**Pneumatic pick-and-place manipulator for assembly cells**

**Who needs it and why**
- Builders of small assembly machines buy in lots of about ten and supply their own valves, hoses and controller.
- It lifts small parts from one station, turns them over and hands them to the next.

**Motion and load**
- Part: 0.2 kg. Total jaw opening stroke: at least 5 mm.
- Travel: at least 200 mm across and 80 mm vertically, both at 500 mm/s.
- Turn: 180° about a horizontal axis, at 600°/s.
- One further height between the vertical ends, selected by the controller.
- End positions set with hand tools, repeating within ±0.1 mm, with a signal at each end.
- Working height adjustable by hand over at least 200 mm.

**Room and mass**
- At most 1,200 mm of table length, all travel included.
- The far station must be open from above when the arm is back.
- At most 18 kg, so that one fitter can place it.

**Interfaces**
- Table: two M8 threads and two 5 mm dowels, each pair 142 mm apart, the dowels 28 mm behind the threads.
- Filtered air at 6 bar (4 to 8); full load and speed from 5 bar.
- Hoses of 4 and 6 mm; 24 V PNP signals on three-pin M8 plugs.

**Duty and safety**
- Dry, lightly dusty hall, 5 to 40 °C; 5 million cycles between overhauls.
- If the air fails, nothing may fall and the part must stay gripped.
- ISO 4414.
- A worn unit must be exchangeable without realigning the rest.

**Volume, cost and maker**
- 200 a year; works cost at most €2,500, without valves and hoses.
- The maker is a milling and turning shop. It cannot hone bores, and its tooling budget is small.

**Design reasoning**

**What moves, and how hard it stops**

I start at the gripper and add up. Gripper, rotary unit, carriage and middle-height stop come to about 3.0 kg by estimate, so the lift moves 3.2 kg with the part. The horizontal slide also carries the lift body and its own frame, about 7 kg in all.

Reaching 0.5 m/s within 12 mm takes 10.4 m/s². The lift then needs 3.2 × (9.8 + 10.4) = 65 N upward. Exhaust throttling costs pressure, so I allow myself half the static force. At 5 bar a 16 mm bore with a 6 mm rod gives 86 N, and half of that is too little. A 20 mm bore with an 8 mm rod gives 132 N, and half is 66 N. The same 66 N brings the horizontal slide to speed in ½ × 7 × 0.5² / 66 = 13 mm, or somewhat more with friction, which its stroke can spare. I use that bore on both slides, because the cost target favours one piston, one set of cups and one reamer.

At the end of its stroke the horizontal slide brings ½ × 7 × 0.5² = 0.88 J, and over the 9 mm by which the inner absorber is pressed the air adds 188 N × 9 mm = 1.69 J. That is far inside a 20 J absorber. The absorber pushes on the slide body with about 2.57 J / 9 mm = 286 N, but the air pushes the body back the other way, so the stand feels only 7 × 13.9 = 97 N. That acts at most 65 mm behind the columns, so every stroke tries to twist the stand with up to 6.3 N m. One round column would resist that only by clamp friction. Two columns 70 mm apart resist it by position. They are 40 × 4 mm C45 tube, ground and chromed. Solid bars would add 6 kg and break the mass limit.

**Reaching out without leaving a beam behind**

A carriage on a fixed beam would keep the far station covered. So the slide body stays on the stand, and two rods run through it with a plate at each end. The lift hangs on the front plate. The price is room at the rear. A separate cylinder behind the slide would add more than its 240 mm stroke and pass 1,200 mm, so the cylinder lies between the rods.

The rods stand one above the other, 50 mm apart. Side by side, they would sag as plain cantilevers and tilt the lift. Stacked, the end plate keeps them parallel and the sag falls to about a quarter. Twist matters more, because the gripper sits 116 mm forward of the rods and the head's weight gives about 1.4 N m, or 28 N sideways on each rod. With 297 mm out of the bush, a 16 mm rod bends at least 28 × 297³ / (12 × 210,000 × 3,185) = 0.09 mm. The two rods bend opposite ways, which lowers the gripper by at least 0.4 mm; the rods' give between the bushes and the bushes' play add to that. Rods of 12 mm would make it at least 1.3 mm.

The guides are oil-soaked sintered bronze bushes, 16 × 20 × 20. Compact ball bushes of 24 mm outside diameter would leave at most 1 mm of wall above the upper rod, where the body narrows to pass between absorber and stop screw. At full reach each front bush carries about 55 N of weight and at most 58 N sideways from the twist, or 80 N together. Over 16 × 20 mm at 0.5 m/s that is 0.13 N/mm² × m/s, which is light work for bronze. Felts hold oil and lip wipers keep dust out.

Both slide bodies are 6063 extrusions. A die for each is tooling I can justify, since it gives the long bores and hollows that milling would have to cut from solid. The cylinder comes from the die at 18.5 mm, is drilled and reamed to 20 in one pass, and is then hard anodised, because the shop cannot hone. On the horizontal slide only 274 mm is reamed. The front 55 mm is a wider air space that no seal reaches.

**The lift and its third height**

The lift runs on two 12 mm h6 rods, used as sold, in four sealed ball bushes. Its piston rod leaves downward, so the lower chamber carries the load, and a pilot check valve on that port traps the air when the supply fails. The bore steps from 22 through 21 to 20 mm with 30° lead-ins, so seals pass the circlip grooves uncut.

For the middle height I could trap air with a closed-centre valve, but air is springy and leaks. Instead, a small slider on the carriage shifts 15 mm sideways and brings an absorber over a stop screw on the lift body. Its 14 mm piston withdraws it with only 45 N. I estimate 80 N of friction when it is landed, so the controller must shift it only with the lift up.

**Turning the part over**

The gripper and part hang 33 mm off the axis at both ends of the swing. Landing the lift on its middle stop, within 8 mm, loads the wrist with 0.7 × 25.4 × 0.033 = 0.59 N m. A 12 mm piston on a 6.3 mm pitch radius gives 0.43 N m at 6 bar, which is too little. A 16 mm piston gives 0.76 N m, and 0.63 N m at 5 bar. The piston is itself a rack. A second rack across the pinion carries a hardened dowel between two stop screws and meets the absorbers. The pinion is 42CrMo4 with 18 hobbed and hardened teeth, in two 6900 bearings.

**Gripping with and without air**

A 16 mm piston pushes a wedge with two 30° slots. Its 5.2 mm stroke moves each jaw 3 mm. Air gives 121 N and a spring at least 29 N. With half lost to friction, each jaw presses (121 + 29) × 0.87 × 0.5 = 65 N. On the spring alone it is about 12.6 N, and two steel faces at 0.15 friction then hold 3.8 N against the part's 2 N.

**Setting, lines and assembly**

Each end of reach, lift and wrist has a fine-thread stop screw with a sprung pin through it, and the sensor watches the pin. When the setter moves the stop, its signal moves too. Three more sensors watch the middle stop, which makes nine. Units meet on 7 and 9 mm centring sleeves, so they go back where they were.

The slides' plates and heads, the foot and the shelf clamp are 6061 milled from stock, since 200 a year doesn't repay casting patterns. The plates need only two faces and one edge. Chain brackets and the foot's outrigger are laser cut and bent.

The user's eight 4 mm hoses and seven leads pass through a chain of 38 × 19 mm inside; each check valve's pilot branches off the opposite port's line, beyond the chain. A stainless guard at its moving end shields them from the lift and gives them a place to be tied.

The stand comes first, then the slide body with its piston and heads. The front plate, rods and most of the lift slide in from the front, and the rear plate closes the frame. Carriage, rotary unit, middle stop, gripper and chain follow. To service the gripper, its cap comes off and the piston unscrews by its hexagon. Wedge and jaws then slide out sideways.

**Check against the brief**

- Payload 0.2 kg with full load and speed from 5 bar: to be tested. Once it carries the check valves for wrist and gripper, the lift needs 3.3 × 20.2 = 67 N to reach full speed within 12 mm, and has 66 N. It then takes just over 12 mm, which its stroke can spare, but its moving parts are to be weighed. The wrist's 0.63 N m against 0.59 N m is too close to count as shown until the gripper is weighed too; the speeds of 500 mm/s and 600°/s are to be tested.
- Travel: met, 240 mm against 200 and 100 mm against 80. Turn: met, 180°. Jaw stroke: met, 6 mm in total against 5.
- Third height: met, 43 mm above the lower end as drawn, with the shifting rule above.
- Adjustable ends with signals: met. The gripper has no sensor, so a missed part goes unnoticed; whether the buyer needs one is still to be asked.
- Repeatability of ±0.1 mm: to be tested. The twist of 0.4 mm or more is steady, but it changes with reach and load.
- Height setting: met, about 270 mm against 200. From the drawn setting the shelf goes up 200 mm and down about 70 mm before the fingers touch the table. But once its clamps are loose the slide can drop, so a collar under the shelf clamp must be added to the model.
- Length: met, 1,061 mm swept of 1,200, before the user's plugs. Far station open: met; withdrawn, nothing of the unit reaches past 275 mm from the stand's middle, and the far grip is at 355 mm. The 80 mm between must also hold the plug and lead of the outermost sensor and half the part.
- Mass: met by estimate, 14.5 to 16 kg against 18. The slide hangs behind the foot and the head beyond it. By estimate the weight acts 36 mm behind the columns' middle, only 2 mm within the foot, and at full reach 95 mm to the side, 15 mm beyond it, so on the foot alone the unit would tip over. An outrigger of bent 5 mm aluminium, 400 mm long and 70 mm deep, is therefore held to the foot's back by two M6 screws. With it the nearest tipping edge is at least 46 mm from the weight, wherever the slide stands. The fitter takes it off only when both M8 screws are tight, and puts it back before he loosens them to exchange the unit. With the slide at its highest, a push of 14.5 × 9.8 × 46 / 525 = 12 N at that height would still tip the unit, so he keeps a hand on it whenever they are loose; this is to be tried on a table.
- Table, hose and plug interfaces: met, with M8 slots and 5 mm dowel holes 142 mm apart, the dowels 28 mm behind, 4 and 6 mm push-in ports and three-pin M8 plugs.
- Air failure: partly missed. The lift holds, subject to a leak test, and the spring holds a part at rest. But the wrist loses its torque and can swing down, and a jolt of one more g would use up the spring's 3.8 N. Before release the wrist's two ports must therefore get pilot check valves, and the gripper's closing line one on the carriage, each with a hand vent, so that trapped air holds both through the jolt; this is to be tested by cutting the supply in mid-swing and in mid-lift with a 0.2 kg part in the jaws, and the wrist for leaks too, as nothing else holds it up. That costs three valves of about 0.1 kg in all, and so 0.1 × 20.2 = 2 N, where the lift has only 1 N to spare. The model still lacks these three valves and their hand vents: their places, clear of the gripper's swing and of the columns, and the run of their lines have to be worked out.
- 4 to 8 bar: at 8 bar the small wrist absorbers take an estimated 0.94 J of their 1 J, which is thin and to be tested.
- 5 million cycles in the dusty hall at 5 to 40 °C: to be tested, above all the seals in reamed bores and the gripper piston's M3 stud, which takes side load when one jaw meets the part first.
- ISO 4414: to be assessed, with the wrist as the open point.
- Exchange without realigning the rest: not shown yet. The sleeves locate each unit, but the tolerances from one unit to the next have still to be set and added up, and a new slide or rotary unit brings stop screws of its own to set.
- Works cost of €2,500: not costed; parts and hours must be priced before release.

design.py (build123d, millimetres) builds the pieces and their assembly, and ends with product, the parts list, where each made piece names the folder of its shop programs. Its other words: bodies: what moves as one, the first standing still; joins: how the copies of a body hold; joints: a tree, each at 0 in the pose drawn; stops: copies that meet at the end of a range; loops: pins that close a linkage; couples: gears, screws, belts and cables; followers: pushed along until they touch; springs: their two ends; cables: drawn only; order: each copy with the way it comes from, and how far; show: about six seconds of the product at work; stands: false if it is held, hung or bolted down; mounted: what a wall, door or bench holds; along: threaded on before the wire is fixed; yearly: how many are made in a year; spec: the ratings, loads, sizes and flows of such a product; drives: what moves each axis; tools: tool points with their payload. Part 1 of 4:

FILE: design.py
"""Pneumatic pick-and-place handler: twin-column stand, reach slide, lift slide, intermediate stop, rotary module and gripper."""
import math
from functools import cache, wraps

from build123d import *


# ---- Fits, screws and seals
PLAY = 0.04  # comes off a shaft that slides
TIGHT = 0.03  # goes on a ground pin that is pressed in
BRONZE_TIGHT, CLOSING = 0.05, 0.03  # goes on a turned bush that is pressed in; its bore closes by this much
HARD_COAT = 0.03  # by which hard anodising closes a bore
UNDER = 0.02  # comes off a hole for a dowel
EDGE = 0.4  # broken edges
LEAD = 0.5  # lead-in of seats
FUNNEL = 30  # degrees of a lead-in for seals
COARSE = {2.5: 0.45, 3: 0.5, 4: 0.7, 5: 0.8, 6: 1.0, 8: 1.25}
CLEAR = {2.5: 2.9, 3: 3.4, 4: 4.5, 5: 5.5, 6: 6.6}
HEAD = {2.5: 4.5, 3: 5.5, 4: 7, 5: 8.5, 6: 10}  # ISO 4762
KEY = {2.5: 2, 3: 2.5, 4: 3, 5: 4, 6: 5}
SLOTTED_HEAD, SLOTTED_SINK = 5.5, 6.3  # ISO 2009 M3, and its countersink
G18, G18_PITCH = 9.728, 0.907  # G1/8 port, ISO 228
SLEEVE = {7: (5.3, 3), 9: (6.4, 4)}  # centring sleeves: bore and length
CORD, GROOVE_W, SQUEEZED = 1.5, 2.1, 1.25  # O-ring cord, its groove's width and depth
RECESS = 1.2  # depth for an O-ring on a face
EXTERNAL_CIRCLIP_T, EXTERNAL_CIRCLIP_LUG, EXTERNAL_CIRCLIP_B, EXTERNAL_CIRCLIP_HOLE = 1, 3.3, 1.8, 1.5  # DIN 471 10 x 1
EXTERNAL_CIRCLIP_WIDE, EXTERNAL_CIRCLIP_GROOVE, EXTERNAL_CIRCLIP_GAP = 3.0, 9.6, 2.4

# ---- Stand
COLUMN_D, COLUMN_WALL, COLUMN_L, COLUMN_SEAT = 40, 4, 480, 6
COLUMNS = (-35, 35)
FOOT_L, FOOT_FRONT, FOOT_BACK, FOOT_T, FOOT_H = 160, -30, 38, 20, 65
BOLT_X, BOLT_Y, BOLT_SLOT, BOLT_W, FOOT_DOWEL_Y = 71, 4, 38, 8.5, 32  # slots for M8 table bolts
CLAMP_L, CLAMP_Y, SLIT, SLIT_END = 125, -24.5, 1.2, -15
FOOT_SCREWS, SHELF_SCREWS = (27, 57), (-26, -6)
SHELF_Z, SHELF_H, SHELF_T, SHELF_STEP, SHELF_BACK = 286, 32, 16, 28, 86
WASHER_T = 1.6
OUTRIGGER_L, OUTRIGGER_W, OUTRIGGER_H, OUTRIGGER_UP, OUTRIGGER_SCREWS = 400, 70, 35, 0.5, [(-50, 24), (50, 24)]  # it clears the table by OUTRIGGER_UP, so that the foot seats

# ---- Both slides
BORE, ROD_D, PISTON_L, STUD_IN, STUD_OUT = 20, 8, 18, 9, 14  # piston and studs
BORE_CORE = 18.5  # the bore as it is extruded
ROD_SEAL_D, ROD_SEAL_W, ROD_SEAL_LAND = 11.5, 3.2, 1  # groove for a piston rod's lip seal with wiper, and the land outside it
CUP_ROOT, CUP_W, CUPS, BAND_ROOT, BAND_W = 14, 3, (2, 13), 17, 4
ROD_SEAT = 3  # depth of a guide rod in its plate
ROD_WEB, ROD_FLATS = 4, (7, 0.5, 3.5)  # plate under a piston rod's nut; spanner flats, and their ends from the shoulder
SHIM_D, SHIM_T = 12, 1  # DIN 988 ring under a piston rod's shoulder
LOCK_L, LOCK_TIP = 4, (1.9, 0.9, 1)  # M4 locking screw; its brass tip's diameter, and how far that stands out and in
PAD_D, PAD_T, BUFFER_T, SHANK_D, SHANK_L = 8, 2, 10, 4, 5  # strike pins
ABSORBER_D, ABSORBER_L, ABSORBER_ROD, ABSORBER_OUT, ABSORBER_STROKE, KNOB_L = 14, 70, 4, 14, 12, 12

# ---- Reach slide: y and z from its piston's axis
REACH_Y, REACH_Z, REACH_X, REACH_L = 65, 325, -57, 328
REACH_OUT, REACH_IN = 138, 102
REACH_W, REACH_BOTTOM, REACH_SHOULDER, RIDGE_W, RIDGE_TOP = 50, SHELF_Z - REACH_Z, 31, 17, 38
GUIDE_D, GUIDES, GUIDE_WAY = 16, (-25, 25), 18
VOID_Y, VOID_W, VOID_H = 17.5, 7, 28  # hollows of the extrusion
REACH_MOUNTS = [(-30, -15), (30, 15), (-30, 15), (30, -15)]  # 60 x 30 grid
HEAD_T, HEAD_TOP, STOP_Y, STOP_Z, HEAD_SPARES = 16, 50, 16, 40, (-15, 15)
HEAD_SCREWS = [(y, z) for y in (-18.5, 18.5) for z in GUIDES]
BRACKET_SCREWS = (-5, 5)
BUSH_D, BUSH_L, FELT_L, PILOT_L = 20, 20, 6, 4  # ISO 2795 sintered bush, its oil felt, and a wiper holder's pilot in the body
COLLAR_D, COLLAR_T, COLLAR_SUNK = 23, 6, 4
WIPER_D, WIPER_W, WIPER_LAND, WIPER_WAY = 20, 2.5, 1, 16.6
ROUND_NUT_D, ABSORBER_NUT_T = 17, 5
CHAMBER_D, CHAMBER_L, GLAND_D, GLAND_COLLAR, PORT_D = 17, 9, 14, 2, 3
PLATE_T, PLATE_BOTTOM, PLATE_TOP, FRONT_W = 14, -37, 49, 46
FRONT_X, REAR_X = -206, 430  # inner faces of the moving plates
PLATE_SIDE_HOLES = (30, 19, -15)
LIFT_MOUNTS = [(-16, -24), (-16, 6), (8, -9)]
REACH_BORE_L = 274  # of the cylinder, from the rear
REACH_SPARE = 8  # by which the inner stop can be backed off before the piston bottoms
REACH_PISTON_X = REACH_X + REACH_L - REACH_SPARE - REACH_IN  # rod side of the piston
FRONT_ABSORBER_X, REAR_ABSORBER_X = -89, 286  # their noses

# ---- Lift slide: x from its middle, y from its front, z from its underside
LIFT_W, LIFT_D, LIFT_L = 60, 46, 142
LIFT_X, LIFT_Y, LIFT_Z = FRONT_X - PLATE_T - LIFT_W / 2, 42, 266
LIFT_DOWN, LIFT_UP = 43, 57
LIFT_ROD_D, LIFT_RODS, LIFT_WAY, BALL_BUSH_D, BALL_BUSH_L = 12, [(-19, 20), (19, 20)], 13, 19, 28
CYLINDER, PLUG_D, PLUG_DEPTH, MOUTH_DEPTH = (0, 33), 21, 9, 12  # the plug's seat runs on past the port
CLIP_BORE, CLIP_BORE_DEPTH, CLIP_DEPTH, CLIP_GROOVE, CLIP_W = 22, 4, 1.5, 23, 1.1  # DIN 472 22 x 1: seals pass its groove without touching
BORE_PLUG_L = PLUG_DEPTH - CLIP_DEPTH - CLIP_W
LIFT_PORT_Y, LIFT_PORTS, LIFT_SPARE = 35, (10.5, LIFT_L - 10.5), (5, LIFT_L - 7)
DOWN_STOP, DOWN_ABSORBER = (6.5, 19.5), (-22, 35.5)
DOWN_SWING = -35  # of the lower stop's sensor, whose plug then passes between the chain post and the column
UP_STOP, UP_ABSORBER, UP_STOP_IN, UP_ABSORBER_OUT = (22.5, 39), (-2, 10), 16, 10
LIFT_SETTING, UP_LOCK_Z = 12, 110.5  # how far the upper stop and its absorber screw in; the absorber's lock, just over the front plate
STRIKE_D, STRIKE_SEAT, STOP_WAY, ABSORBER_WAY = 5, 8, 6, 8
CARRIAGE_W, CARRIAGE_T, CARRIAGE_GAP, CARRIAGE_BOTTOM = 62, 12, 1, 152
END_T, END_BACK, TOP_Z, BOTTOM_Z, CORNER_SCREWS = 12, 45, 454, 208, (-25, 25)  # z: inner faces of the end plates
NOTCH = (8, 30)  # corner of the top plate that clears the upper stop
GRID = range(244, 425, 30)  # holes in the carriage's edge for the intermediate stop
DOWN_TIP, DOWN_NOSE = TOP_Z - 1, TOP_Z + 2
LIFT_PISTON_Z = LIFT_Z + PLUG_DEPTH + 3 + LIFT_DOWN  # rod side of the piston
STOP_ROD_L = LIFT_Z + LIFT_L - UP_STOP_IN - LIFT_UP - BOTTOM_Z + STRIKE_SEAT
ABSORBER_ROD_L = LIFT_Z + LIFT_L + UP_ABSORBER_OUT - ABSORBER_L - 3 - LIFT_UP - BOTTOM_Z + STRIKE_SEAT

# ---- Stop screws and sensors
REACH_STOP_L, LIFT_STOP_L, WRIST_STOP_L = 48, 34, 30  # tip to hexagon
HEX_L, SPIGOT_D, SPIGOT_L = 5, 7, 7
PIN_D, PIN_GROOVE, PIN_TAIL, E_CLIP_T = 3, 2.3, 6, 0.6
REACH_PIN_OUT, PIN_OUT = 1.5, 4.5  # strokes of a pin toward a round sensor, and across a square one
SPRING_D, SPRING_WIRE, SPRING_COILS, SPRING_L, SPRING_FREE = 4, 0.35, 8, 9.4, 13.5
PIN_GUIDE = 24  # length that guides the sensing pin
PIN_CAP = (6.8, 3.4, 1)  # diameter, length and floor of the steel cup that a square sensor sees
STRAIGHT_SEAT = SPIGOT_L + E_CLIP_T + SPRING_L  # of the spring in its holder
ANGLED_SEAT = STRAIGHT_SEAT + PIN_CAP[2]
HOLDER_H, HOLDER_L, HOLDER_BOSS, HOLDER_WEB, HOLDER_SLOPE = 19, 33, 11, (-3, 4), (17, 9)
HOLDER_SCREWS, SENSOR_Z, HOLDER_CLAMP, HOLDER_SUNK = (9, 29), 14, (11, 4.5), 2
HOLDER_STEP, STRAP_X, STRAP_T = (3.2, 10), (-4, 24), 4  # the clamping strap lies in a step, over which the spigot stands proud
WINDOW_R = 2  # corners of the window before a square sensor's face
SLEEVE_AF, SLEEVE_L, SLEEVE_SENSOR = 11, 28, 20.5  # straight holder
SENSOR_GAP = 0.5  # from a round sensor to aluminium or to a pin's end, set in its collet
SENSOR_D, SENSOR_L, SQUARE, SQUARE_L, PLUG_L, COLLET_L, COLLET_RING_D = 6.5, 54, 8, 49, 11, 5, 7.6

# ---- Intermediate stop: x from the foot's outer face, y from the carriage's mid-plane, z from its piston's axis
SHIFT_Z, SHIFT_STROKE = 413.5, 15
SHIFT_FOOT_T, SHIFT_TOP, SHIFT_BOTTOM = 12, 36.5, -47.5
SHIFT_PINS, SHIFT_PIN_D, SHIFT_PIN_SEAT = (20.5, -31.5), 6, 9
SLIDER_L, SLIDER_W, SLIDER_BACK, SLIDER_LOW, SLIDER_STEP, SLIDER_NOTCH, LUG = 28, 20, 27, 14.5, -37.5, -14, (10, 7.5)
PLUNGER, PLUNGER_D, PLUNGER_STROKE, PLUNGER_CAP, SHIFT_NOSE = (1.5, 17.5), 8, 8, (12, 3), 1
SHIFT_BORE, SHIFT_DEPTH, SHIFT_ROD_D, SHIFT_PISTON_L, SHIFT_GLAND, SHIFT_PORT_X = 14, 26, 10, 4.5, (16, 4, 2), -23
SHIFT_MOUTH = 6.3  # the gland's seat runs on past the port, so that the piston's seal meets no edge
YOKE_X, YOKE_T, YOKE_TOP = -SLIDER_L - SHIFT_STROKE - SHIFT_GLAND[2], 11, 25.5
SHIFT_STUD, YOKE_PORT_X = RECESS + 5, -6.5  # the piston's hollow M5 stud, and the port that feeds it
ENGAGED_Z, LANDED_Z, WITHDRAWN_Z = 31, -21.5, -42
KEEPER_D, KEEPER_L, KEEPER_Y, KEEPER_Z = 2.5, 14, PLUNGER[1] + 4.1, -15.75  # the pin that lies in the plunger's waist
WAIST = [KEEPER_Z - SHIFT_BOTTOM + z for z in (-KEEPER_D / 2 - 0.5, KEEPER_D / 2 + PLUNGER_STROKE)]
DOG_Z, DOG_H, DOG_T, DOG_Y, DOG_FLANGE, DOG_SCREWS = 323, 20, 17.5, (1, 19, 36), 7, [(31, 5), (31, 15)]
DOG_SCREW_L, DOG_TIP_L = 60, 16

# ---- Rotary module: from its axis, at the racks' plane
WRIST_Z, WRIST_ANGLE, WRIST_SWING = 171, 19, 90
ROTARY_L, ROTARY_D, ROTARY_H, CAP_T = 66, 34, 38, 9
MODULE, TEETH, GEAR_W, BACKLASH, GEAR_ROOM = 0.7, 18, 17, 0.06, 14.6
RACK_D, RACK_L, RACK_Z, RACK_GAPS = 12, 45, 10, 14  # the stop rack
WRIST_BORE, WRIST_BORE_Z, PISTON_RACK_L, RACK_FLAT = 16, -8, 46.5, 35  # the piston rack
RACK_SEAL = 21.2  # from its middle: one seal's groove stands out of the housing before the other seal reaches the pinion's window
PITCH_R = MODULE * TEETH / 2
RACK_PER_DEGREE = math.radians(PITCH_R)
JOURNAL_D, JOURNAL_OVER, BEARING_D, BEARING_W = 10, 0.004, 22, 6  # 6900 bearings on k5 journals, in H7 seats
PINION_FRONT, PINION_BACK, PINION_FLAT, PINION_FLAT_END = -24, 16.6, 4.2, -18
ROTARY_MOUNTS = [(-24, 2), (24, 2)]
CAP_SCREWS = [(y, z) for y in (-13, 13) for z in (-15, 15)]
TOP_CAP_L, TOP_CAP_H, TOP_CAP_BACK, TOP_CAP_BEVEL, WRIST_STOP_Z = 46, 14, 16, 6, 26.5
TOP_CAP_SCREWS = [(x, y) for x in (-18, 18) for y in (-11.5, 11.5)]
RACK_DOG_D, RACK_DOG_L = 6, 20
WRIST_TIP = RACK_PER_DEGREE * WRIST_SWING + RACK_DOG_D / 2
DOG_SLOT, DOG_ROOF = (28, 7), 2.5
SMALL_ABSORBER_L, SMALL_ABSORBER_ROD, SMALL_ABSORBER_OUT = 36, 2.5, 5
FLANGE_L, FLANGE_W, FLANGE_Y, FLANGE_T, HUB_D, FLANGE_SCREWS, SET_SCREW_Y = 62, 20, -18, 10, 13, (-25, 25), -21.5
SPACER_T, ANGLE_T, ANGLE_L, ANGLE_LEG, ANGLE_DROP = 8, 7, 42, 10, -23
ANGLE_HOLES = [(side * x, y) for side in (-1, 1) for x, y in ((25, -34), (25, -22), (15, -14), (8, -31))]

# ---- Gripper: x along its piston, y along its jaws
GRIP_Y, GRIP_W, GRIP_H = -27, 30, 20
GRIP_FRONT, GRIP_HEAD, GRIP_PLATE, GRIP_CAP, GRIP_BACK, GRIP_MOUNTS = -28, -15.5, -13, 18, 42, (-10.5, 10.5)
RELIEF_END, RELIEF_DEPTH = GRIP_PLATE + 1, 1  # the angle bears on the housing, and stands clear of head, jaws and fingers
GRIP_BORE, GRIP_FLOOR, GRIP_STROKE, GRIP_ROD_D, GRIP_ROD_WAY, GRIP_PISTON_L = 16, 3.5, 5.2, 6, 6.5, 4.6
GRIP_NOSE, GRIP_HEXAGON, GRIP_STUD = (8, 1.2), (7, 2.5), 6  # the piston's stop on the floor; the hexagon that screws it in and centres its spring; its M3 stud
GRIP_PORTS, GRIP_PASSAGE_Y = [(-7, -5), (25, 0)], 3  # x and z of the ports that open and shut
GRIP_SPRING_D, GRIP_SPRING_WIRE, GRIP_SPRING_COILS, GRIP_SPRING_FREE, GRIP_SPRING_SEAT = 11.5, 1.2, 11, 46, 39
SPIGOT_CORD, SPIGOT_SEAL = 1, (17.5, 1.4)  # the O-ring round the cap's spigot, and its room
GRIP_CAP_SCREWS = [(y, z) for y in (-11, 11) for z in (-6, 6)]
GRIP_HEAD_SCREWS, GRIP_HEAD_SUNK = [(-9.5, 0), (9.5, 0)], 3.2  # under the neck of the T-slot, whose lips stay whole
GRIP_DOWELS, GRIP_DOWEL_D, GRIP_DOWEL_L, GRIP_DOWEL_IN = [(9.5, 6.3), (-9.5, -6.3)], 2.5, 10, 4.5
GRIP_DOWEL_WAY = 2.6  # the dowels are pressed into the housing and slip into the head
TEE_X, TEE_W, NECK_W, JAW_GAP = (-25, -20.5), 15, 10, 0.2
WEDGE_L, WEDGE_W, WEDGE_T, WEDGE_ANGLE, WEDGE_SLOT, WEDGE_NOSE = 12, 24, 6, 30, 3.1, 2  # its nose stands before the pins when the jaws are open
JAW_Y, JAW_W, JAW_END, JAW_BEVEL, JAW_SCREWS = 9, 14, -42.5, 3, [(-35.5, -5.5), (-35.5, 5.5)]
JAW_PIN_D, JAW_PIN_X, JAW_PIN_Y = 3, -31, 6.5
TAB_X, TAB_T, ARM_X, ARM_Y, FINGER_X, FINGER_Y, FINGER_Z, FINGER_R = -28.5, 3, -51, (3, 24), (-58, -46.5), 32, (-16, 27), 3.5
PAD_SCREWS, PAD_HOLES = [(-50.5, 15), (-50.5, -12.5)], [(-49.5, 22), (-49.5, -6)]
GRIP_CLOSE, GRIP_OPEN = -GRIP_STROKE / 2, GRIP_STROKE / 2
JAW_RANGE = [stroke * math.tan(math.radians(WEDGE_ANGLE)) for stroke in (GRIP_CLOSE, GRIP_OPEN)]
WEDGE_FRONT = JAW_PIN_X - WEDGE_NOSE - GRIP_OPEN
WEDGE_BACK, JAW_FORK_X = WEDGE_FRONT + WEDGE_L, WEDGE_FRONT + GRIP_CLOSE - 0.3
GRIP_PISTON_BACK = GRIP_FLOOR - GRIP_CLOSE + GRIP_NOSE[1] + GRIP_PISTON_L
GRIP_SPIGOT, GRIP_SPRING_L = GRIP_PISTON_BACK + GRIP_OPEN, GRIP_SPRING_SEAT - GRIP_PISTON_BACK  # the spigot's face stops the opening stroke

# ---- Energy chain and its brackets
CHAIN_PITCH, CHAIN_W, CHAIN_H, CHAIN_R, CHEEK, BAR_T = 30, 48, 25, 28, 2.3, 2.5
CHAIN_X, CHAIN_Y, CHAIN_Z, CHAIN_UPPER, CHAIN_LOWER, CHAIN_BOLTS = -56, 76, 480.5, 5, 10, (-9, 9)
CHAIN_BEND = math.degrees(math.asin((2 * CHAIN_R - CHAIN_PITCH) / (2 * CHAIN_PITCH)))
CHAIN_LIMIT, CHAIN_SAG = 66, 4  # degrees that a link folds, and gives the other way
STRIP_T, STRIP_R, POST_W, POST_FOOT, ARM_W, ARM_BOTTOM, ARM_HOLE = 5, 7.5, 18, 48, 14, 335, 389
TRAY_L, TRAY_T = 155, 5
TRAY_Z = CHAIN_Z - 2 * CHAIN_R - CHAIN_H / 2 - TRAY_T
ARM_X0 = FRONT_X - PLATE_T / 2 + 1.5  # the arm's middle stands clear of the carriage
GUARD_T, GUARD_W, GUARD_FOOT, GUARD_H, GUARD_R, GUARD_WING = 1.5, 36, (-6.5, 5), 40, 3, (-34, 25)  # the wing's end and lower edge
TIE_D, TIE_HOLES = 3.5, [(x, z) for x in (-28, -16) for z in (29, 36)]

XP, XN, YP, YN, ZP, ZN = (1, 0, 0), (-1, 0, 0), (0, 1, 0), (0, -1, 0), (0, 0, 1), (0, 0, -1)
UP = (Align.CENTER, Align.CENTER, Align.MIN)
POINT = math.tan(math.radians(20))  # of a 140 degree drill


# ---------------------------------------------------------------- features

HOLES = []  # the hole table of the piece that is being built


def piece(make):
    """Builds a piece once, and keeps its hole table as make_<piece>.holes."""
    @cache
    @wraps(make)
    def built():
        HOLES.clear()
        part = make()
        built.holes = list(HOLES)
        return part
    return built


def along(at, way, x=None):
    """The place at a point whose z runs along way."""
    return Location(Plane(at, x_dir=x, z_dir=way))


def sunk(at, way, depth):
    return tuple(a + w * depth for a, w in zip(at, way))


def block(x, y, z, mode=Mode.ADD):
    with Locations((min(x), min(y), min(z))):
        Box(max(x) - min(x), max(y) - min(y), max(z) - min(z), align=Align.MIN, mode=mode)


def both(size):
    return -size / 2, size / 2


def slab(plane, corners, thickness, radius=1.0, edge=EDGE):
    """A plate through its corners, with round corners and broken edges."""
    with BuildPart(mode=Mode.PRIVATE) as plate:
        with BuildSketch(plane) as outline:
            Polygon(*corners, align=None)
            if radius:
                fillet(outline.vertices(), radius)
        extrude(amount=thickness, dir=plane.z_dir)
        if edge:
            chamfer(plate.faces().filter_by(plane).edges(), edge)
    add(plate.part)


def corners(u, v):
    return [(u[0], v[0]), (u[1], v[0]), (u[1], v[1]), (u[0], v[1])]


def revolved(steps):
    with BuildSketch(Plane.XZ, mode=Mode.PRIVATE) as outline:
        Polygon(*dict.fromkeys((d / 2, z) for d, z in steps), align=None)
    return Solid.revolve(outline.sketch.face(), 360, Axis.Z)


def turn(*steps, mode=Mode.ADD):
    """Revolves an outline of (diameter, z) points about z."""
    add(revolved(steps), mode=mode)


def ring(inner, outer, z0, z1, mode=Mode.SUBTRACT):
    turn((inner, z0), (outer, z0), (outer, z1), (inner, z1), mode=mode)


def hexagon(flats, z0, z1, mode=Mode.ADD):
    with BuildSketch(Plane.XY.offset(z0), mode=Mode.PRIVATE) as outline:
        RegularPolygon(flats / 2, 6, major_radius=False)
    extrude(outline.sketch, z1 - z0, mode=mode)


def hole(kind, places, way, d, depth, lead, below, **more):
    """Cuts a hole into the piece along way at each place, and enters it in the hole table."""
    with Locations(*[along(at, way) for at in places]):
        turn((0, 0), (d + 2 * lead, 0), (d, lead), (d, depth), *below, mode=Mode.SUBTRACT)
    HOLES.extend(dict(kind=kind, at=at, way=way, d=d, depth=depth, lead=lead, **more) for at in places)


def drill(places, way, d, depth, lead=0):
    hole("drill", places, way, d, depth, lead, [(0, depth + POINT * d / 2)])


def recess(places, way, d, depth, lead=0):
    hole("recess", places, way, d, depth, lead, [(0, depth)])


def seat(places, way, d, depth, lead=LEAD):
    """A flat-bottomed H7 seat."""
    hole("seat", places, way, d, depth, lead, [(0, depth)])


def funnel(places, way, wide, d):
    """Leads seals from the diameter wide into the bore d."""
    length = (wide - d) / 2 / math.tan(math.radians(FUNNEL))
    hole("funnel", places, way, wide, 0, 0, [(d, length), (0, length)])


def cylinder_bore(at, way, length, lead=0):
    hole("cylinder", [at], way, BORE, length, lead, [(0, length)], core=BORE - 0.3)


def ream(places, way, d, depth, lead=0.3):
    core, deep = round(d - 0.2, 1), depth + 0.6
    hole("ream", places, way, d, depth, lead, [(core, depth), (core, deep), (0, deep + POINT * core / 2)], core=core, deep=deep)


def tap(places, way, d, depth, pitch=None, flat=False):
    pitch = pitch or COARSE[d]
    core, deep = round((d - pitch) * 20) / 20, depth + 1.5 * pitch + 0.1
    hole("tap", places, way, d, depth, 0, [(core, depth), (core, deep), (0, deep + POINT * core / 2 * (not flat))], core=core, deep=deep, pitch=pitch, flat=flat)


def counterbore(places, way, size, head, depth):
    """Room for an ISO 4762 screw whose head bears at the depth head."""
    recess(places, way, HEAD[size] + 0.5, head)
    drill(places, way, CLEAR[size], depth)


def countersink(places, way, size, depth):
    """Room for an ISO 10642 screw."""
    drill(places, way, CLEAR[size], depth, lead=round((2.24 * size - CLEAR[size]) / 2 + 0.02, 2))


def sleeve_seat(places, way, d):
    seat(places, way, d, SLEEVE[d][1] / 2 + 0.1, 0.3)


def port(places, way, depth):
    """An M5 air port and its passage."""
    tap(places, way, 5, 5.2)
    drill(places, way, 2.5, depth)


def thread(d, pitch, z0, z1):
    """An outside thread on z, which is drawn plain."""
    HOLES.append(dict(kind="thread", at=(0, 0, z0), way=ZP if z1 > z0 else ZN, d=d, depth=abs(z1 - z0), pitch=pitch))


# ---------------------------------------------------------------- stand

def column_clamps(z0, z1, screws):
    """Two slit jaws in front of the columns, each drawn shut by two M6 screws."""
    for x in COLUMNS:
        side = math.copysign(1, x)
        block((x - SLIT / 2, x + SLIT / 2), (FOOT_FRONT, SLIT_END), (z0, z1), Mode.SUBTRACT)
        drill([(side * CLAMP_L / 2, CLAMP_Y, z) for z in screws], (-side, 0, 0), CLEAR[6], CLAMP_L / 2 - abs(x) - SLIT / 2)
        tap([(x - side * SLIT / 2, CLAMP_Y, z) for z in screws], (-side, 0, 0), 6, 12)


@piece
def make_foot():
    with BuildPart() as foot:
        slab(Plane.XY, corners(both(FOOT_L), (FOOT_FRONT, FOOT_BACK)), FOOT_T, edge=0)
        slab(Plane.XY.offset(FOOT_T), corners(both(CLAMP_L), (FOOT_FRONT, FOOT_BACK)), FOOT_H - FOOT_T, edge=0)
        chamfer(foot.faces().sort_by(Axis.Z)[-1].edges() + foot.faces().sort_by(Axis.Z)[0].edges(), EDGE)
        seat([(x, 0, FOOT_H) for x in COLUMNS], ZN, COLUMN_D, FOOT_H - COLUMN_SEAT)
        recess([(x, 0, 0) for x in COLUMNS], ZP, COLUMN_D - 2 * COLUMN_WALL, COLUMN_SEAT)
        with BuildSketch():
            with Locations(*[(x, BOLT_Y) for x in (-BOLT_X, BOLT_X)]):
                SlotOverall(BOLT_SLOT, BOLT_W, rotation=90)
        extrude(amount=FOOT_T, mode=Mode.SUBTRACT)
        recess([(x, BOLT_Y, 0) for x in (-BOLT_X, BOLT_X)], ZP, 11, FOOT_T)
        ream([(x, FOOT_DOWEL_Y, 0) for x in (-BOLT_X, BOLT_X)], ZP, 5, FOOT_T + 0.5)
        block(both(CLAMP_L), (FOOT_FRONT, 0), (FOOT_T, FOOT_T + SLIT), Mode.SUBTRACT)  # frees the jaws from the flange
        column_clamps(0, FOOT_H, FOOT_SCREWS)
        tap([(x, FOOT_BACK, z + OUTRIGGER_UP) for x, z in OUTRIGGER_SCREWS], YN, 6, 12)
    return foot.part


@piece
def make_column():
    d, bore = COLUMN_D - PLAY, COLUMN_D - 2 * COLUMN_WALL
    with BuildPart() as column:
        ring(bore, d, 0, COLUMN_L, Mode.ADD)
        chamfer(column.edges().filter_by(GeomType.CIRCLE), LEAD)
    return column.part


@piece
def make_outrigger():
    """Lies on the foot's back at y = 0 and keeps the unit upright until it is bolted down; then it comes off."""
    t = STRIP_T / 2
    with BuildPart() as outrigger:
        strip(OUTRIGGER_L, (OUTRIGGER_W, t), (t, t), (t, OUTRIGGER_H))
        drill([(x, STRIP_T, z) for x, z in OUTRIGGER_SCREWS], YN, CLEAR[6], STRIP_T)
    return outrigger.part


@piece
def make_shelf_clamp():
    mounts = [(x, REACH_Y + y, 0) for x, y in REACH_MOUNTS]
    with BuildPart() as shelf:
        slab(Plane.XY.offset(-SHELF_H), corners(both(CLAMP_L), (FOOT_FRONT, SHELF_BACK)), SHELF_H)
        block(both(CLAMP_L), (SHELF_STEP, SHELF_BACK), (-SHELF_H, -SHELF_T), Mode.SUBTRACT)
        seat([(x, 0, 0) for x in COLUMNS], ZN, COLUMN_D, SHELF_H)
        drill(mounts, ZN, CLEAR[6], SHELF_T)
        sleeve_seat(mounts[:2], ZN, 9)
        column_clamps(-SHELF_H, 0, SHELF_SCREWS)
    return shelf.part


# ---------------------------------------------------------------- pieces of both slides

def guide_rod(d, length):
    with BuildPart() as rod:
        Cylinder(d / 2, length, align=UP)
        chamfer(rod.edges().filter_by(GeomType.CIRCLE), LEAD)
        tap([(0, 0, 0)], ZP, 6, 13)
        tap([(0, 0, length)], ZN, 6, 13)
    return rod.part


def piston_rod(length):
    """From the piston's face along z to the plate, with an M6 stud at each end."""
    d, end = ROD_D - PLAY, length + STUD_OUT
    with BuildPart() as rod:
        turn((0, -STUD_IN), (4.6, -STUD_IN), (6, 0.7 - STUD_IN), (6, -2), (4.6, -2), (4.6, 0), (d - 0.6, 0), (d, 0.3),
             (d, length - 0.3), (d - 0.6, length), (4.6, length), (4.6, length + 2), (6, length + 2), (6, end - 0.7), (4.6, end), (0, end))
        flats, near, far = ROD_FLATS
        for side in (-1, 1):
            block((side * flats / 2, side * d), both(ROD_D), (length - far, length - near), Mode.SUBTRACT)
        thread(6, 1, -STUD_IN, -2)
        thread(6, 1, end, length + 2)
    return rod.part


def rod_eye(at, way, thickness):
    """Holds a piston rod's stud between a sunk steel shim and a washer. The nut takes 3 N m, for 2 kN of preload."""
    recess([at], way, SHIM_D + 0.2, SHIM_T)
    drill([at], way, 6.2, thickness)
    recess([sunk(at, way, thickness)], tuple(-w for w in way), 15, thickness - ROD_WEB)


def rod_seal_groove(end):
    """In a gland whose outer face lies on z = end."""
    ring(ROD_D - 1, ROD_SEAL_D, end - ROD_SEAL_LAND - ROD_SEAL_W, end - ROD_SEAL_LAND)


@piece
def make_piston():
    with BuildPart() as piston:
        Cylinder(BORE / 2 - 0.15, PISTON_L, align=UP)
        chamfer(piston.edges().filter_by(GeomType.CIRCLE), LEAD)
        for z in CUPS:
            ring(CUP_ROOT, BORE, z, z + CUP_W)
        ring(BAND_ROOT, BORE, (PISTON_L - BAND_W) / 2, (PISTON_L + BAND_W) / 2)
        tap([(0, 0, 0)], ZP, 6, STUD_IN + 1.5)
    return piston.part


SHANK_LEAD = 0.6


def strike_pin(head):
    with BuildPart() as pin:
        turn((0, -SHANK_L), (SHANK_D - SHANK_LEAD, -SHANK_L), (SHANK_D + TIGHT, SHANK_LEAD - SHANK_L), (SHANK_D + TIGHT, 0), (PAD_D, 0), (PAD_D, head - EDGE), (PAD_D - 2 * EDGE, head), (0, head))
    return pin.part


@piece
def make_strike_pin():
    return strike_pin(PAD_T)


@piece
def make_buffer_pin():
    return strike_pin(BUFFER_T)


# ---------------------------------------------------------------- reach slide

def reach_section():
    w, r = REACH_W / 2, RIDGE_W / 2
    with BuildSketch() as section:
        half = [(w - 1, REACH_BOTTOM), (w, REACH_BOTTOM + 1), (w, REACH_SHOULDER - 1.5), (w - 1.5, REACH_SHOULDER), (r + 2, REACH_SHOULDER), (r - 2, RIDGE_TOP)]
        Polygon(*half, *[(-y, z) for y, z in reversed(half)], align=None)
        fillet(section.vertices(), 1)
        with Locations(*[(0, z) for z in GUIDES]):
            Circle(GUIDE_WAY / 2, mode=Mode.SUBTRACT)
        with Locations((-VOID_Y, 0), (VOID_Y, 0)):
            SlotOverall(VOID_H, VOID_W, rotation=90, mode=Mode.SUBTRACT)
        Circle(BORE_CORE / 2, mode=Mode.SUBTRACT)
    return section.sketch


@piece
def make_reach_body():
    mounts = [(x - REACH_X, y, REACH_BOTTOM) for x, y in REACH_MOUNTS]
    with BuildPart() as body:
        extrude(Plane.YZ * reach_section(), REACH_L)
        cylinder_bore((REACH_L, 0, 0), XN, REACH_BORE_L)
        funnel([(REACH_L, 0, 0)], XN, BORE + 1.6, BORE)
        recess([(0, 0, 0)], XP, BORE + 1, REACH_L - REACH_BORE_L + 1, 0.3)  # an air space, which no seal reaches at any setting of the stop
        for x, way in ((REACH_L, XN), (0, XP)):
            seat([(x, 0, z) for z in GUIDES], way, BUSH_D, PILOT_L + FELT_L + BUSH_L)
            tap([(x, y, z) for y, z in HEAD_SCREWS], way, 5, 11)
        tap(mounts, ZP, 6, 11)
        sleeve_seat(mounts[:2], ZP, 9)
    return body.part


def reach_head(rod):
    """Lies on the body at x = 0 and faces +x; rod: the piston rod passes through it."""
    with BuildPart() as head:
        slab(Plane.YZ, corners(both(REACH_W), (REACH_BOTTOM, HEAD_TOP)), HEAD_T)
        recess([(HEAD_T, 0, z) for z in GUIDES], XN, COLLAR_D + 0.4, COLLAR_SUNK)
        seat([(HEAD_T - COLLAR_SUNK, 0, z) for z in GUIDES], XN, BUSH_D, HEAD_T - COLLAR_SUNK)
        counterbore([(HEAD_T, y, z) for y, z in HEAD_SCREWS], XN, 5, 5.5, HEAD_T)
        tap([(HEAD_T, STOP_Y, STOP_Z)], XN, ABSORBER_D, HEAD_T + 2, 1)
        tap([(HEAD_T, -STOP_Y, STOP_Z)], XN, 12, HEAD_T + 2, 1)
        recess([(0, 0, 0)], XP, BORE + 5, RECESS)
        recess([(0, 0, 0)], XP, CHAMBER_D, CHAMBER_L)
        if rod:
            seat([(CHAMBER_L, 0, 0)], XP, GLAND_D, HEAD_T - CHAMBER_L, 0.3)
        for y, way in ((-REACH_W / 2, YP), (REACH_W / 2, YN)):
            tap([(HEAD_T / 2, y, 0)], way, G18, 9.5, G18_PITCH)
            drill([(HEAD_T / 2 - 2.5, y - math.copysign(9, y), 0)], way, PORT_D, 9)
            tap([(HEAD_T / 2, y, z) for z in HEAD_SPARES], way, 4, 6)
        tap([(HEAD_T / 2, y, HEAD_TOP) for y in BRACKET_SCREWS], ZN, 4, 7.5)
        tap([(HEAD_T / 2, -STOP_Y, HEAD_TOP)], ZN, 4, 6)  # locks the stop screw
    return head.part


@piece
def make_front_head():
    return reach_head(False)


@piece
def make_rear_head():
    return reach_head(True)


@piece
def make_wiper_holder():
    """Pressed into a head only; its end slips into the body and pilots the head."""
    d, pilot, bore, seated = BUSH_D + BRONZE_TIGHT, BUSH_D - PLAY, WIPER_WAY, HEAD_T - COLLAR_SUNK
    end = seated + PILOT_L
    with BuildPart() as holder:
        turn((bore + 0.6, -COLLAR_T), (COLLAR_D - 0.8, -COLLAR_T), (COLLAR_D, 0.4 - COLLAR_T), (COLLAR_D, 0), (d, 0), (d, seated - 1), (pilot, seated - LEAD), (pilot, end - LEAD), (pilot - 1, end),
             (bore + 0.6, end), (bore, end - 0.3), (bore, 0.3 - COLLAR_T))
        ring(bore - 1, WIPER_D, WIPER_LAND - COLLAR_T, WIPER_LAND - COLLAR_T + WIPER_W)
    return holder.part


@piece
def make_reach_gland():
    d, bore, length = GLAND_D + BRONZE_TIGHT, ROD_D + CLOSING, HEAD_T - CHAMBER_L
    with BuildPart() as gland:
        turn((bore + 0.6, -GLAND_COLLAR), (CHAMBER_D - 1, -GLAND_COLLAR), (CHAMBER_D - 1, 0), (d, 0), (d, length - 0.8), (d - 0.6, length), (bore + 0.6, length), (bore, length - 0.3), (bore, 0.3 - GLAND_COLLAR))
        rod_seal_groove(length)
    return gland.part


def reach_plate(width, side, mounts):
    """Its inner face lies on x = 0, its thickness toward side."""
    inward, outward, out = (-side, 0, 0), (side, 0, 0), side * PLATE_T
    w = width / 2
    slab(Plane.YZ.offset(min(0, out)), [(3 - w, PLATE_BOTTOM), (w - 3, PLATE_BOTTOM), (w, PLATE_BOTTOM + 3), (w, PLATE_TOP), (-w, PLATE_TOP), (-w, PLATE_BOTTOM + 3)], PLATE_T, 2)
    seat([(0, 0, z) for z in GUIDES], outward, GUIDE_D, ROD_SEAT)
    counterbore([(out, 0, z) for z in GUIDES], inward, 6, 6.2, PLATE_T)
    ream([(0, y, STOP_Z) for y in (-STOP_Y, STOP_Y)], outward, SHANK_D, SHANK_L + 1)
    counterbore([(0, y, z) for y, z in mounts], outward, 5, 6, PLATE_T)
    tap([(out / 2, -w, z) for z in PLATE_SIDE_HOLES], YP, 5, 9.5)


@piece
def make_front_plate():
    with BuildPart() as plate:
        reach_plate(FRONT_W, -1, LIFT_MOUNTS)
        sleeve_seat([(-PLATE_T, y, z) for y, z in LIFT_MOUNTS[:2]], XP, 7)
    return plate.part


@piece
def make_rear_plate():
    with BuildPart() as plate:
        reach_plate(REACH_W, 1, [(side * y, z) for side in (1, -1) for y, z in LIFT_MOUNTS[:2]])
        rod_eye((0, 0, 0), XP, PLATE_T)
    return plate.part


@piece
def make_reach_guide_rod():
    return guide_rod(GUIDE_D - PLAY, REAR_X - FRONT_X + 2 * ROD_SEAT)


@piece
def make_reach_piston_rod():
    return piston_rod(REAR_X - REACH_PISTON_X)


# ---------------------------------------------------------------- lift slide

def lift_section():
    with BuildSketch() as section:
        with Locations((0, LIFT_D / 2)):
            RectangleRounded(LIFT_W, LIFT_D, 1)
        with Locations(*LIFT_RODS):
            Circle(LIFT_WAY / 2, mode=Mode.SUBTRACT)
        with Locations(CYLINDER):
            Circle(BORE_CORE / 2, mode=Mode.SUBTRACT)
        with Locations(UP_STOP):
            Circle(STOP_WAY / 2, mode=Mode.SUBTRACT)
        with Locations(UP_ABSORBER):
            Circle(ABSORBER_WAY / 2, mode=Mode.SUBTRACT)
    return section.sketch


@piece
def make_lift_body():
    mounts = [(LIFT_W / 2, REACH_Y + y - LIFT_Y, REACH_Z + z - LIFT_Z) for y, z in LIFT_MOUNTS]
    dog = [(-LIFT_W / 2, y, DOG_Z + z - LIFT_Z) for y, z in DOG_SCREWS]
    with BuildPart() as body:
        extrude(lift_section(), LIFT_L)
        cylinder_bore((*CYLINDER, LIFT_L), ZN, LIFT_L)
        for z, way in ((0, ZP), (LIFT_L, ZN)):
            mouth = (*CYLINDER, z)
            seat([(*at, z) for at in LIFT_RODS], way, BALL_BUSH_D, BALL_BUSH_L)
            recess([mouth], way, CLIP_BORE, CLIP_BORE_DEPTH, 0.3)
            hole("groove", [sunk(mouth, way, CLIP_DEPTH)], way, CLIP_GROOVE, CLIP_W, 0, [(0, CLIP_W)])
            seat([mouth], way, PLUG_D, MOUTH_DEPTH, 0)
            funnel([sunk(mouth, way, CLIP_BORE_DEPTH)], way, CLIP_BORE, PLUG_D)
            funnel([sunk(mouth, way, MOUTH_DEPTH)], way, PLUG_D, BORE)
        tap([(*UP_STOP, LIFT_L)], ZN, 8, UP_STOP_IN + LIFT_SETTING, 1)
        tap([(*UP_ABSORBER, LIFT_L)], ZN, ABSORBER_D, ABSORBER_L - UP_ABSORBER_OUT + LIFT_SETTING + 1, 1)
        drill([(LIFT_W / 2, UP_ABSORBER[1], UP_LOCK_Z)], XN, CLEAR[4], 20)
        tap([(LIFT_W / 2 - 20, UP_ABSORBER[1], UP_LOCK_Z)], XN, 4, 7)
        ream([(*at, LIFT_L) for at in (DOWN_STOP, DOWN_ABSORBER)], ZN, SHANK_D, SHANK_L + 0.3)
        port([(-LIFT_W / 2, LIFT_PORT_Y, z) for z in LIFT_PORTS], XP, LIFT_W / 2 - 7)
        tap([(-LIFT_W / 2, *LIFT_SPARE)], XP, 5, 7)
        tap(mounts, XN, 5, 9.5)
        sleeve_seat(mounts[:2], XN, 7)
        tap(dog, XP, 4, 10.5)
        sleeve_seat(dog, XP, 7)
    return body.part


def bore_plug():
    """From the cylinder along z; its rim lies between the funnel and the circlip."""
    d, rim, step = PLUG_D - PLAY, CLIP_BORE - 0.1, PLUG_DEPTH - CLIP_BORE_DEPTH
    turn((0, 0), (d - 0.4, 0), (d, 0.2), (d, step - 0.7), (rim, step + 0.1), (rim, BORE_PLUG_L - 0.2), (rim - 0.4, BORE_PLUG_L), (0, BORE_PLUG_L))
    ring(PLUG_D - 2 * SQUEEZED, PLUG_D, 1.2, 1.2 + GROOVE_W)


@piece
def make_lift_plug():
    with BuildPart() as plug:
        bore_plug()
    return plug.part


@piece
def make_lift_gland():
    with BuildPart() as gland:
        bore_plug()
        turn((0, 0), (ROD_D + 0.6, 0), (ROD_D, 0.3), (ROD_D, BORE_PLUG_L - 0.3), (ROD_D + 0.6, BORE_PLUG_L), (0, BORE_PLUG_L), mode=Mode.SUBTRACT)
        rod_seal_groove(BORE_PLUG_L)
    return gland.part


def lift_plate(side):
    """Its inner face lies on z = 0, its thickness toward side."""
    ends = [(x, -CARRIAGE_GAP, side * END_T / 2) for x in CORNER_SCREWS]
    slab(Plane.XY.offset(min(0, side * END_T)), corners(both(CARRIAGE_W), (-CARRIAGE_GAP, END_BACK)), END_T)
    seat([(*at, 0) for at in LIFT_RODS], (0, 0, side), LIFT_ROD_D, ROD_SEAT)
    counterbore([(*at, side * END_T) for at in LIFT_RODS], (0, 0, -side), 6, 6.2, END_T)
    tap(ends, YP, 6, 11.5)
    sleeve_seat(ends, YP, 9)


@piece
def make_top_plate():
    with BuildPart() as plate:
        lift_plate(1)
        with BuildSketch():
            with Locations(NOTCH):
                RectangleRounded(CARRIAGE_W, CARRIAGE_W, 4.5, align=Align.MIN)
        extrude(amount=END_T, mode=Mode.SUBTRACT)
        tap([(*DOWN_STOP, END_T)], ZN, 8, END_T + 2, 1)
        tap([(*DOWN_ABSORBER, END_T)], ZN, ABSORBER_D, END_T + 2, 1)
        recess([(*UP_ABSORBER, END_T)], ZN, ABSORBER_D + 1, END_T)
    return plate.part


@piece
def make_bottom_plate():
    with BuildPart() as plate:
        lift_plate(-1)
        rod_eye((*CYLINDER, 0), ZN, END_T)
        ream([(*at, 0) for at in (UP_STOP, UP_ABSORBER)], ZN, STRIKE_D, STRIKE_SEAT)
    return plate.part


@piece
def make_carriage_plate():
    """Its back lies on y = 0, its lower end on z = 0."""
    ends = [(x, -CARRIAGE_T, z - CARRIAGE_BOTTOM) for z in (TOP_Z + END_T / 2, BOTTOM_Z - END_T / 2) for x in CORNER_SCREWS]
    rotary = [(x, 0, WRIST_Z + z - CARRIAGE_BOTTOM) for x, z in ROTARY_MOUNTS]
    grid = [(-CARRIAGE_W / 2, -CARRIAGE_T / 2, z - CARRIAGE_BOTTOM) for z in GRID]
    with BuildPart() as plate:
        slab(Plane.XZ, corners(both(CARRIAGE_W), (0, TOP_Z + END_T - CARRIAGE_BOTTOM)), CARRIAGE_T)
        counterbore(ends, YP, 6, 6, CARRIAGE_T)
        sleeve_seat([sunk(at, YP, CARRIAGE_T) for at in ends], YN, 9)
        counterbore(rotary, YN, 5, 5.2, CARRIAGE_T)
        sleeve_seat([sunk(at, YN, CARRIAGE_T) for at in rotary], YP, 7)
        tap(grid, XP, 5, 11)
        sleeve_seat(grid, XP, 7)
    return plate.part


@piece
def make_lift_guide_rod():
    return guide_rod(LIFT_ROD_D, TOP_Z - BOTTOM_Z + 2 * ROD_SEAT)  # h6 as it is sold, for the ball bushes


@piece
def make_lift_piston_rod():
    return piston_rod(LIFT_PISTON_Z - BOTTOM_Z)


def strike_rod(length):
    with BuildPart() as rod:
        Cylinder((STRIKE_D + TIGHT) / 2, length, align=UP)
        chamfer(rod.edges().filter_by(GeomType.CIRCLE), LEAD)
    return rod.part


@piece
def make_stop_strike_rod():
    return strike_rod(STOP_ROD_L)


@piece
def make_absorber_strike_rod():
    return strike_rod(ABSORBER_ROD_L)


# ---------------------------------------------------------------- stop screws and sensor holders

def stop_screw(d, length, flats):
    """From its tip along z: fine thread, hexagon, and the spigot for the sensor holder. The sensing pin runs through it."""
    tip, root, corner, top, end = d - 2, d - 1.4, round(flats / math.cos(math.pi / 6), 1) - 0.3, length + HEX_L, length + HEX_L + SPIGOT_L
    spigot = [(6.6, top), (6.6, top + 1.6), (8, top + 1.6), (8, end - 0.7), (6.6, end)] if d > 8 else [(SPIGOT_D - PLAY, top), (SPIGOT_D - PLAY, end - LEAD), (SPIGOT_D - 1, end)]
    with BuildPart() as screw:
        turn((0, 0), (tip - 0.8, 0), (tip, 0.4), (tip, 1), (d, 2), (d, length - 1.6), (root, length - 1.6), (root, length), (corner, length), (corner, top), *spigot, (0, end))
        with BuildSketch(Plane.XY.offset(length)):
            Circle(d)
            RegularPolygon(flats / 2, 6, major_radius=False, mode=Mode.SUBTRACT)
        extrude(amount=HEX_L, mode=Mode.SUBTRACT)
        drill([(0, 0, 0)], ZP, PIN_D + 0.1, PIN_GUIDE + 0.5)
        drill([(0, 0, end)], ZN, PIN_D + 0.5, end - PIN_GUIDE)
        thread(d, 1, 1, length - 1.6)
        if d > 8:
            thread(8, 1, end, top + 1.6)
    return screw.part

@piece
def make_reach_stop_screw():
    return stop_screw(12, REACH_STOP_L, 10)


@piece
def make_lift_stop_screw():
    return stop_screw(8, LIFT_STOP_L, 9)


@piece
def make_wrist_stop_screw():
    return stop_screw(8, WRIST_STOP_L, 9)


def sensing_pin(screw, out, tail):
    """Stands out of the stop screw's tip; an E-clip behind the spigot keeps it in and bears the spring."""
    clip = screw + HEX_L + SPIGOT_L
    with BuildPart() as pin:
        with Locations((0, 0, -out)):
            Cylinder(PIN_D / 2, out + clip + tail, align=UP)
        chamfer(pin.edges().filter_by(GeomType.CIRCLE), 0.3)
        ring(PIN_GROOVE, PIN_D + 1, clip, clip + E_CLIP_T + 0.05)
    return pin.part


@piece
def make_reach_sensing_pin():
    return sensing_pin(REACH_STOP_L, REACH_PIN_OUT, SLEEVE_SENSOR - SENSOR_GAP - REACH_PIN_OUT - SPIGOT_L)


@piece
def make_lift_sensing_pin():
    return sensing_pin(LIFT_STOP_L, PIN_OUT, PIN_TAIL)


@piece
def make_wrist_sensing_pin():
    return sensing_pin(WRIST_STOP_L, PIN_OUT, PIN_TAIL)


@piece
def make_pin_cap():
    """Sits on the E-clip and holds the spring. Released, it lies below the square sensor's face; pressed, before its middle."""
    d, length, floor = PIN_CAP
    with BuildPart() as cap:
        turn((0, 0), (d - 0.4, 0), (d, 0.2), (d, length), (0, length))
        recess([(0, 0, length)], ZN, SPRING_D + 0.3, length - floor)
        drill([(0, 0, length)], ZN, PIN_D + 0.1, length)
    return cap.part


@piece
def make_pin_spring():
    with BuildPart() as spring:
        ring(SPRING_D - 2 * SPRING_WIRE, SPRING_D, 0, SPRING_L, Mode.ADD)
    return spring.part


@piece
def make_angled_holder():
    """Sits on a stop screw's spigot along z, and is slid along it to set the switching point.
    The square sensor lies on its +y side, before a window as wide as its face, with no brass for three times its range."""
    front, back = HOLDER_WEB
    with BuildPart() as holder:
        Cylinder(HOLDER_BOSS / 2, HOLDER_H, align=UP)
        slab(Plane.XZ.offset(-back), [(0, 0), (HOLDER_SLOPE[0], 0), (HOLDER_L, HOLDER_SLOPE[1]), (HOLDER_L, HOLDER_H), (0, HOLDER_H)], back - front, 0, 0)
        block(both(HOLDER_BOSS), (back, HOLDER_BOSS), (0, HOLDER_H), Mode.SUBTRACT)
        fillet([e for e in holder.edges().filter_by(Axis.Z) if abs(e.center().Y - front) < 0.01 and 0 < e.center().X < HOLDER_BOSS], 2.2)  # room for the cutter
        block((-HOLDER_BOSS, HOLDER_L), (HOLDER_STEP[0], back), (0, HOLDER_STEP[1]), Mode.SUBTRACT)
        recess([(0, 0, 0)], ZP, SPIGOT_D, ANGLED_SEAT, 0.3)
        with BuildSketch(Plane.XZ):
            with Locations((0, SENSOR_Z)):
                RectangleRounded(SQUARE, SQUARE, WINDOW_R)
        extrude(amount=-back, mode=Mode.SUBTRACT)
        drill([(x, front, SENSOR_Z) for x in HOLDER_SCREWS], YP, CLEAR[3], back - front, lead=(SLOTTED_SINK - CLEAR[3]) / 2)
        counterbore([(HOLDER_CLAMP[0], front, HOLDER_CLAMP[1])], YP, 2.5, HOLDER_SUNK, HOLDER_STEP[0] - front)
    return holder.part


@piece
def make_holder_strap():
    """Its toe presses the spigot into the holder, its heel rests in the holder's step."""
    (toe, heel), low, high = STRAP_X, 0.3, SPIGOT_L
    with BuildPart() as strap:
        slab(Plane.XY, [(toe, low), (HOLDER_SLOPE[0], low), (heel, HOLDER_CLAMP[1]), (heel, high), (toe, high)], STRAP_T, 0, 0)
        drill([(*HOLDER_CLAMP, STRAP_T)], ZN, CLEAR[2.5], STRAP_T + 0.5)
    return strap.part


@piece
def make_straight_holder():
    with BuildPart() as holder:
        hexagon(SLEEVE_AF, 0, SLEEVE_L)
        turn((SLEEVE_AF, 0), (SLEEVE_AF + 3, 0), (SLEEVE_AF + 3, SLEEVE_L), (SLEEVE_AF, SLEEVE_L), (SLEEVE_AF + 2, SLEEVE_L - 1), (SLEEVE_AF + 2, 1), mode=Mode.SUBTRACT)
        recess([(0, 0, 0)], ZP, SPIGOT_D, STRAIGHT_SEAT)
        tap([(0, 0, 0)], ZP, 8, SPIGOT_L + 1.5, 1)
        drill([(0, 0, 0)], ZP, PIN_D + 0.2, SLEEVE_SENSOR)
        recess([(0, 0, SLEEVE_L)], ZN, SENSOR_D + 0.1, SLEEVE_L - STRAIGHT_SEAT - 1)  # no brass within the sensor's range
        tap([(0, 0, SLEEVE_L)], ZN, 8, COLLET_L + 0.8, 0.5, flat=True)
    return holder.part


# ---------------------------------------------------------------- intermediate stop

@piece
def make_stop_foot():
    screws = [(0, 0, z - SHIFT_Z) for z in GRID[-2:]]
    with BuildPart() as foot:
        slab(Plane.YZ, corners(both(CARRIAGE_T), (SHIFT_BOTTOM, SHIFT_TOP)), SHIFT_FOOT_T)
        ream([(0, 0, z) for z in SHIFT_PINS], XP, SHIFT_PIN_D, SHIFT_PIN_SEAT)
        counterbore(screws, XP, 5, 5.5, SHIFT_FOOT_T)
        sleeve_seat([sunk(at, XP, SHIFT_FOOT_T) for at in screws], XN, 7)
    return foot.part


@piece
def make_stop_pin():
    """From the floor of its seat in the foot along z to the yoke."""
    d, length = SHIFT_PIN_D - PLAY, SHIFT_PIN_SEAT - YOKE_X + ROD_SEAT
    with BuildPart() as pin:
        turn((0, 0), (d - 0.8, 0), (SHIFT_PIN_D + TIGHT, 0.6), (SHIFT_PIN_D + TIGHT, SHIFT_PIN_SEAT - 1), (d, SHIFT_PIN_SEAT - 1), (d, length - 0.4), (d - 0.8, length), (0, length))
        tap([(0, 0, length)], ZN, 3, 7)
    return pin.part


@piece
def make_stop_slider():
    left, front = -SLIDER_L, -SLIDER_W / 2
    with BuildPart() as slider:
        block((left, LUG[0]), (front, SLIDER_BACK), (SHIFT_BOTTOM, SHIFT_TOP))
        block((0, LUG[0]), (front, LUG[1]), (SHIFT_BOTTOM, SHIFT_TOP), Mode.SUBTRACT)  # room for the foot
        block((left, LUG[0]), (LUG[1], SLIDER_BACK), (SLIDER_LOW, SHIFT_TOP), Mode.SUBTRACT)
        block((left, SLIDER_NOTCH), (front, SLIDER_BACK), (SHIFT_BOTTOM, SLIDER_STEP), Mode.SUBTRACT)
        ream([(left, 0, z) for z in SHIFT_PINS], XP, SHIFT_PIN_D + 2, SLIDER_L + 0.5)
        seat([(left, 0, 0)], XP, SHIFT_GLAND[0], SHIFT_MOUTH, 0.3)
        seat([(left + SHIFT_MOUTH, 0, 0)], XP, SHIFT_BORE, SHIFT_DEPTH - SHIFT_MOUTH)
        port([(SHIFT_PORT_X, SLIDER_BACK, 0)], YN, SLIDER_BACK - 5)
        for y, z, deep in ((0, ENGAGED_Z, SLIDER_L), (PLUNGER[1], LANDED_Z, SLIDER_L + PLUNGER[0] - 2)):
            drill([(left, y, z)], XP, SENSOR_D + 0.1, deep)
            tap([(left, y, z)], XP, 8, COLLET_L + 0.8, 0.5)
        tap([(*PLUNGER, SLIDER_LOW)], ZN, ABSORBER_D, SLIDER_LOW - SHIFT_NOSE + 1.5, 1, flat=True)
        ream([(*PLUNGER, SHIFT_BOTTOM)], ZP, PLUNGER_D, -SHIFT_BOTTOM)
        ream([(LUG[0], KEEPER_Y, KEEPER_Z)], XN, KEEPER_D - UNDER, KEEPER_L + 0.5, 0.2)
    return slider.part


@piece
def make_stop_yoke():
    """Its inner face lies on x = 0."""
    with BuildPart() as yoke:
        slab(Plane.YZ.offset(-YOKE_T), corners(both(SLIDER_W), (SHIFT_BOTTOM, YOKE_TOP)), YOKE_T)
        seat([(0, 0, z) for z in SHIFT_PINS], XN, SHIFT_PIN_D, ROD_SEAT, 0.3)
        countersink([(-YOKE_T, 0, z) for z in SHIFT_PINS], XP, 3, YOKE_T)
        drill([(-YOKE_T, 0, z - SHIFT_Z) for z in GRID[-2:]], XP, 5, YOKE_T)
        recess([(0, 0, 0)], XN, 5 + 2 * CORD, RECESS)
        tap([(0, 0, 0)], XN, 5, SHIFT_STUD + 1.2, flat=True)
        tap([(YOKE_PORT_X, SLIDER_W / 2, 0)], YN, 5, 5.2, flat=True)
        drill([(YOKE_PORT_X - 1, SLIDER_W / 2 - 5.2, 0)], YN, 2, SLIDER_W / 2 - 5.2)  # passes behind the stud's end
        drill([(-YOKE_T, 0, WITHDRAWN_Z)], XP, SENSOR_D + 0.1, YOKE_T)
        tap([(-YOKE_T, 0, WITHDRAWN_Z)], XP, 8, COLLET_L + 0.8, 0.5)
    return yoke.part


@piece
def make_stop_piston():
    """Stands on the yoke along z; air reaches its face through the rod."""
    d, head, end = SHIFT_ROD_D - PLAY, SHIFT_BORE - 0.1, -YOKE_X - SLIDER_L + SHIFT_DEPTH - SHIFT_STROKE - 0.5
    neck = end - SHIFT_PISTON_L
    with BuildPart() as piston:
        turn((0, -SHIFT_STUD), (4, -SHIFT_STUD), (5, LEAD - SHIFT_STUD), (5, -RECESS), (4, -RECESS), (4, 0), (d - 0.6, 0), (d, 0.3), (d, neck), (head, neck), (head, end - 0.3), (head - 0.6, end), (0, end))
        ring(SHIFT_BORE - 2 * SQUEEZED, SHIFT_BORE, neck + 1.2, neck + 1.2 + GROOVE_W)
        drill([(0, 0, end)], ZN, 3.5, end - 2)
        drill([(0, 0, -SHIFT_STUD)], ZP, 2.2, SHIFT_STUD + 2)
        thread(5, COARSE[5], -SHIFT_STUD, -RECESS)
    return piston.part


@piece
def make_stop_gland():
    (d, length, collar), bore = SHIFT_GLAND, SHIFT_ROD_D + CLOSING
    with BuildPart() as gland:
        turn((bore + 0.6, -collar), (d + 1.4, -collar), (d + 2, 0.3 - collar), (d + 2, 0), (d + BRONZE_TIGHT, 0), (d + BRONZE_TIGHT, length - 0.6), (d - 0.5, length),
             (bore + 0.6, length), (bore, length - 0.3), (bore, 0.3 - collar))
        ring(SHIFT_ROD_D - 1, SHIFT_ROD_D + 2 * SQUEEZED, -0.8, GROOVE_W - 0.8)
    return gland.part
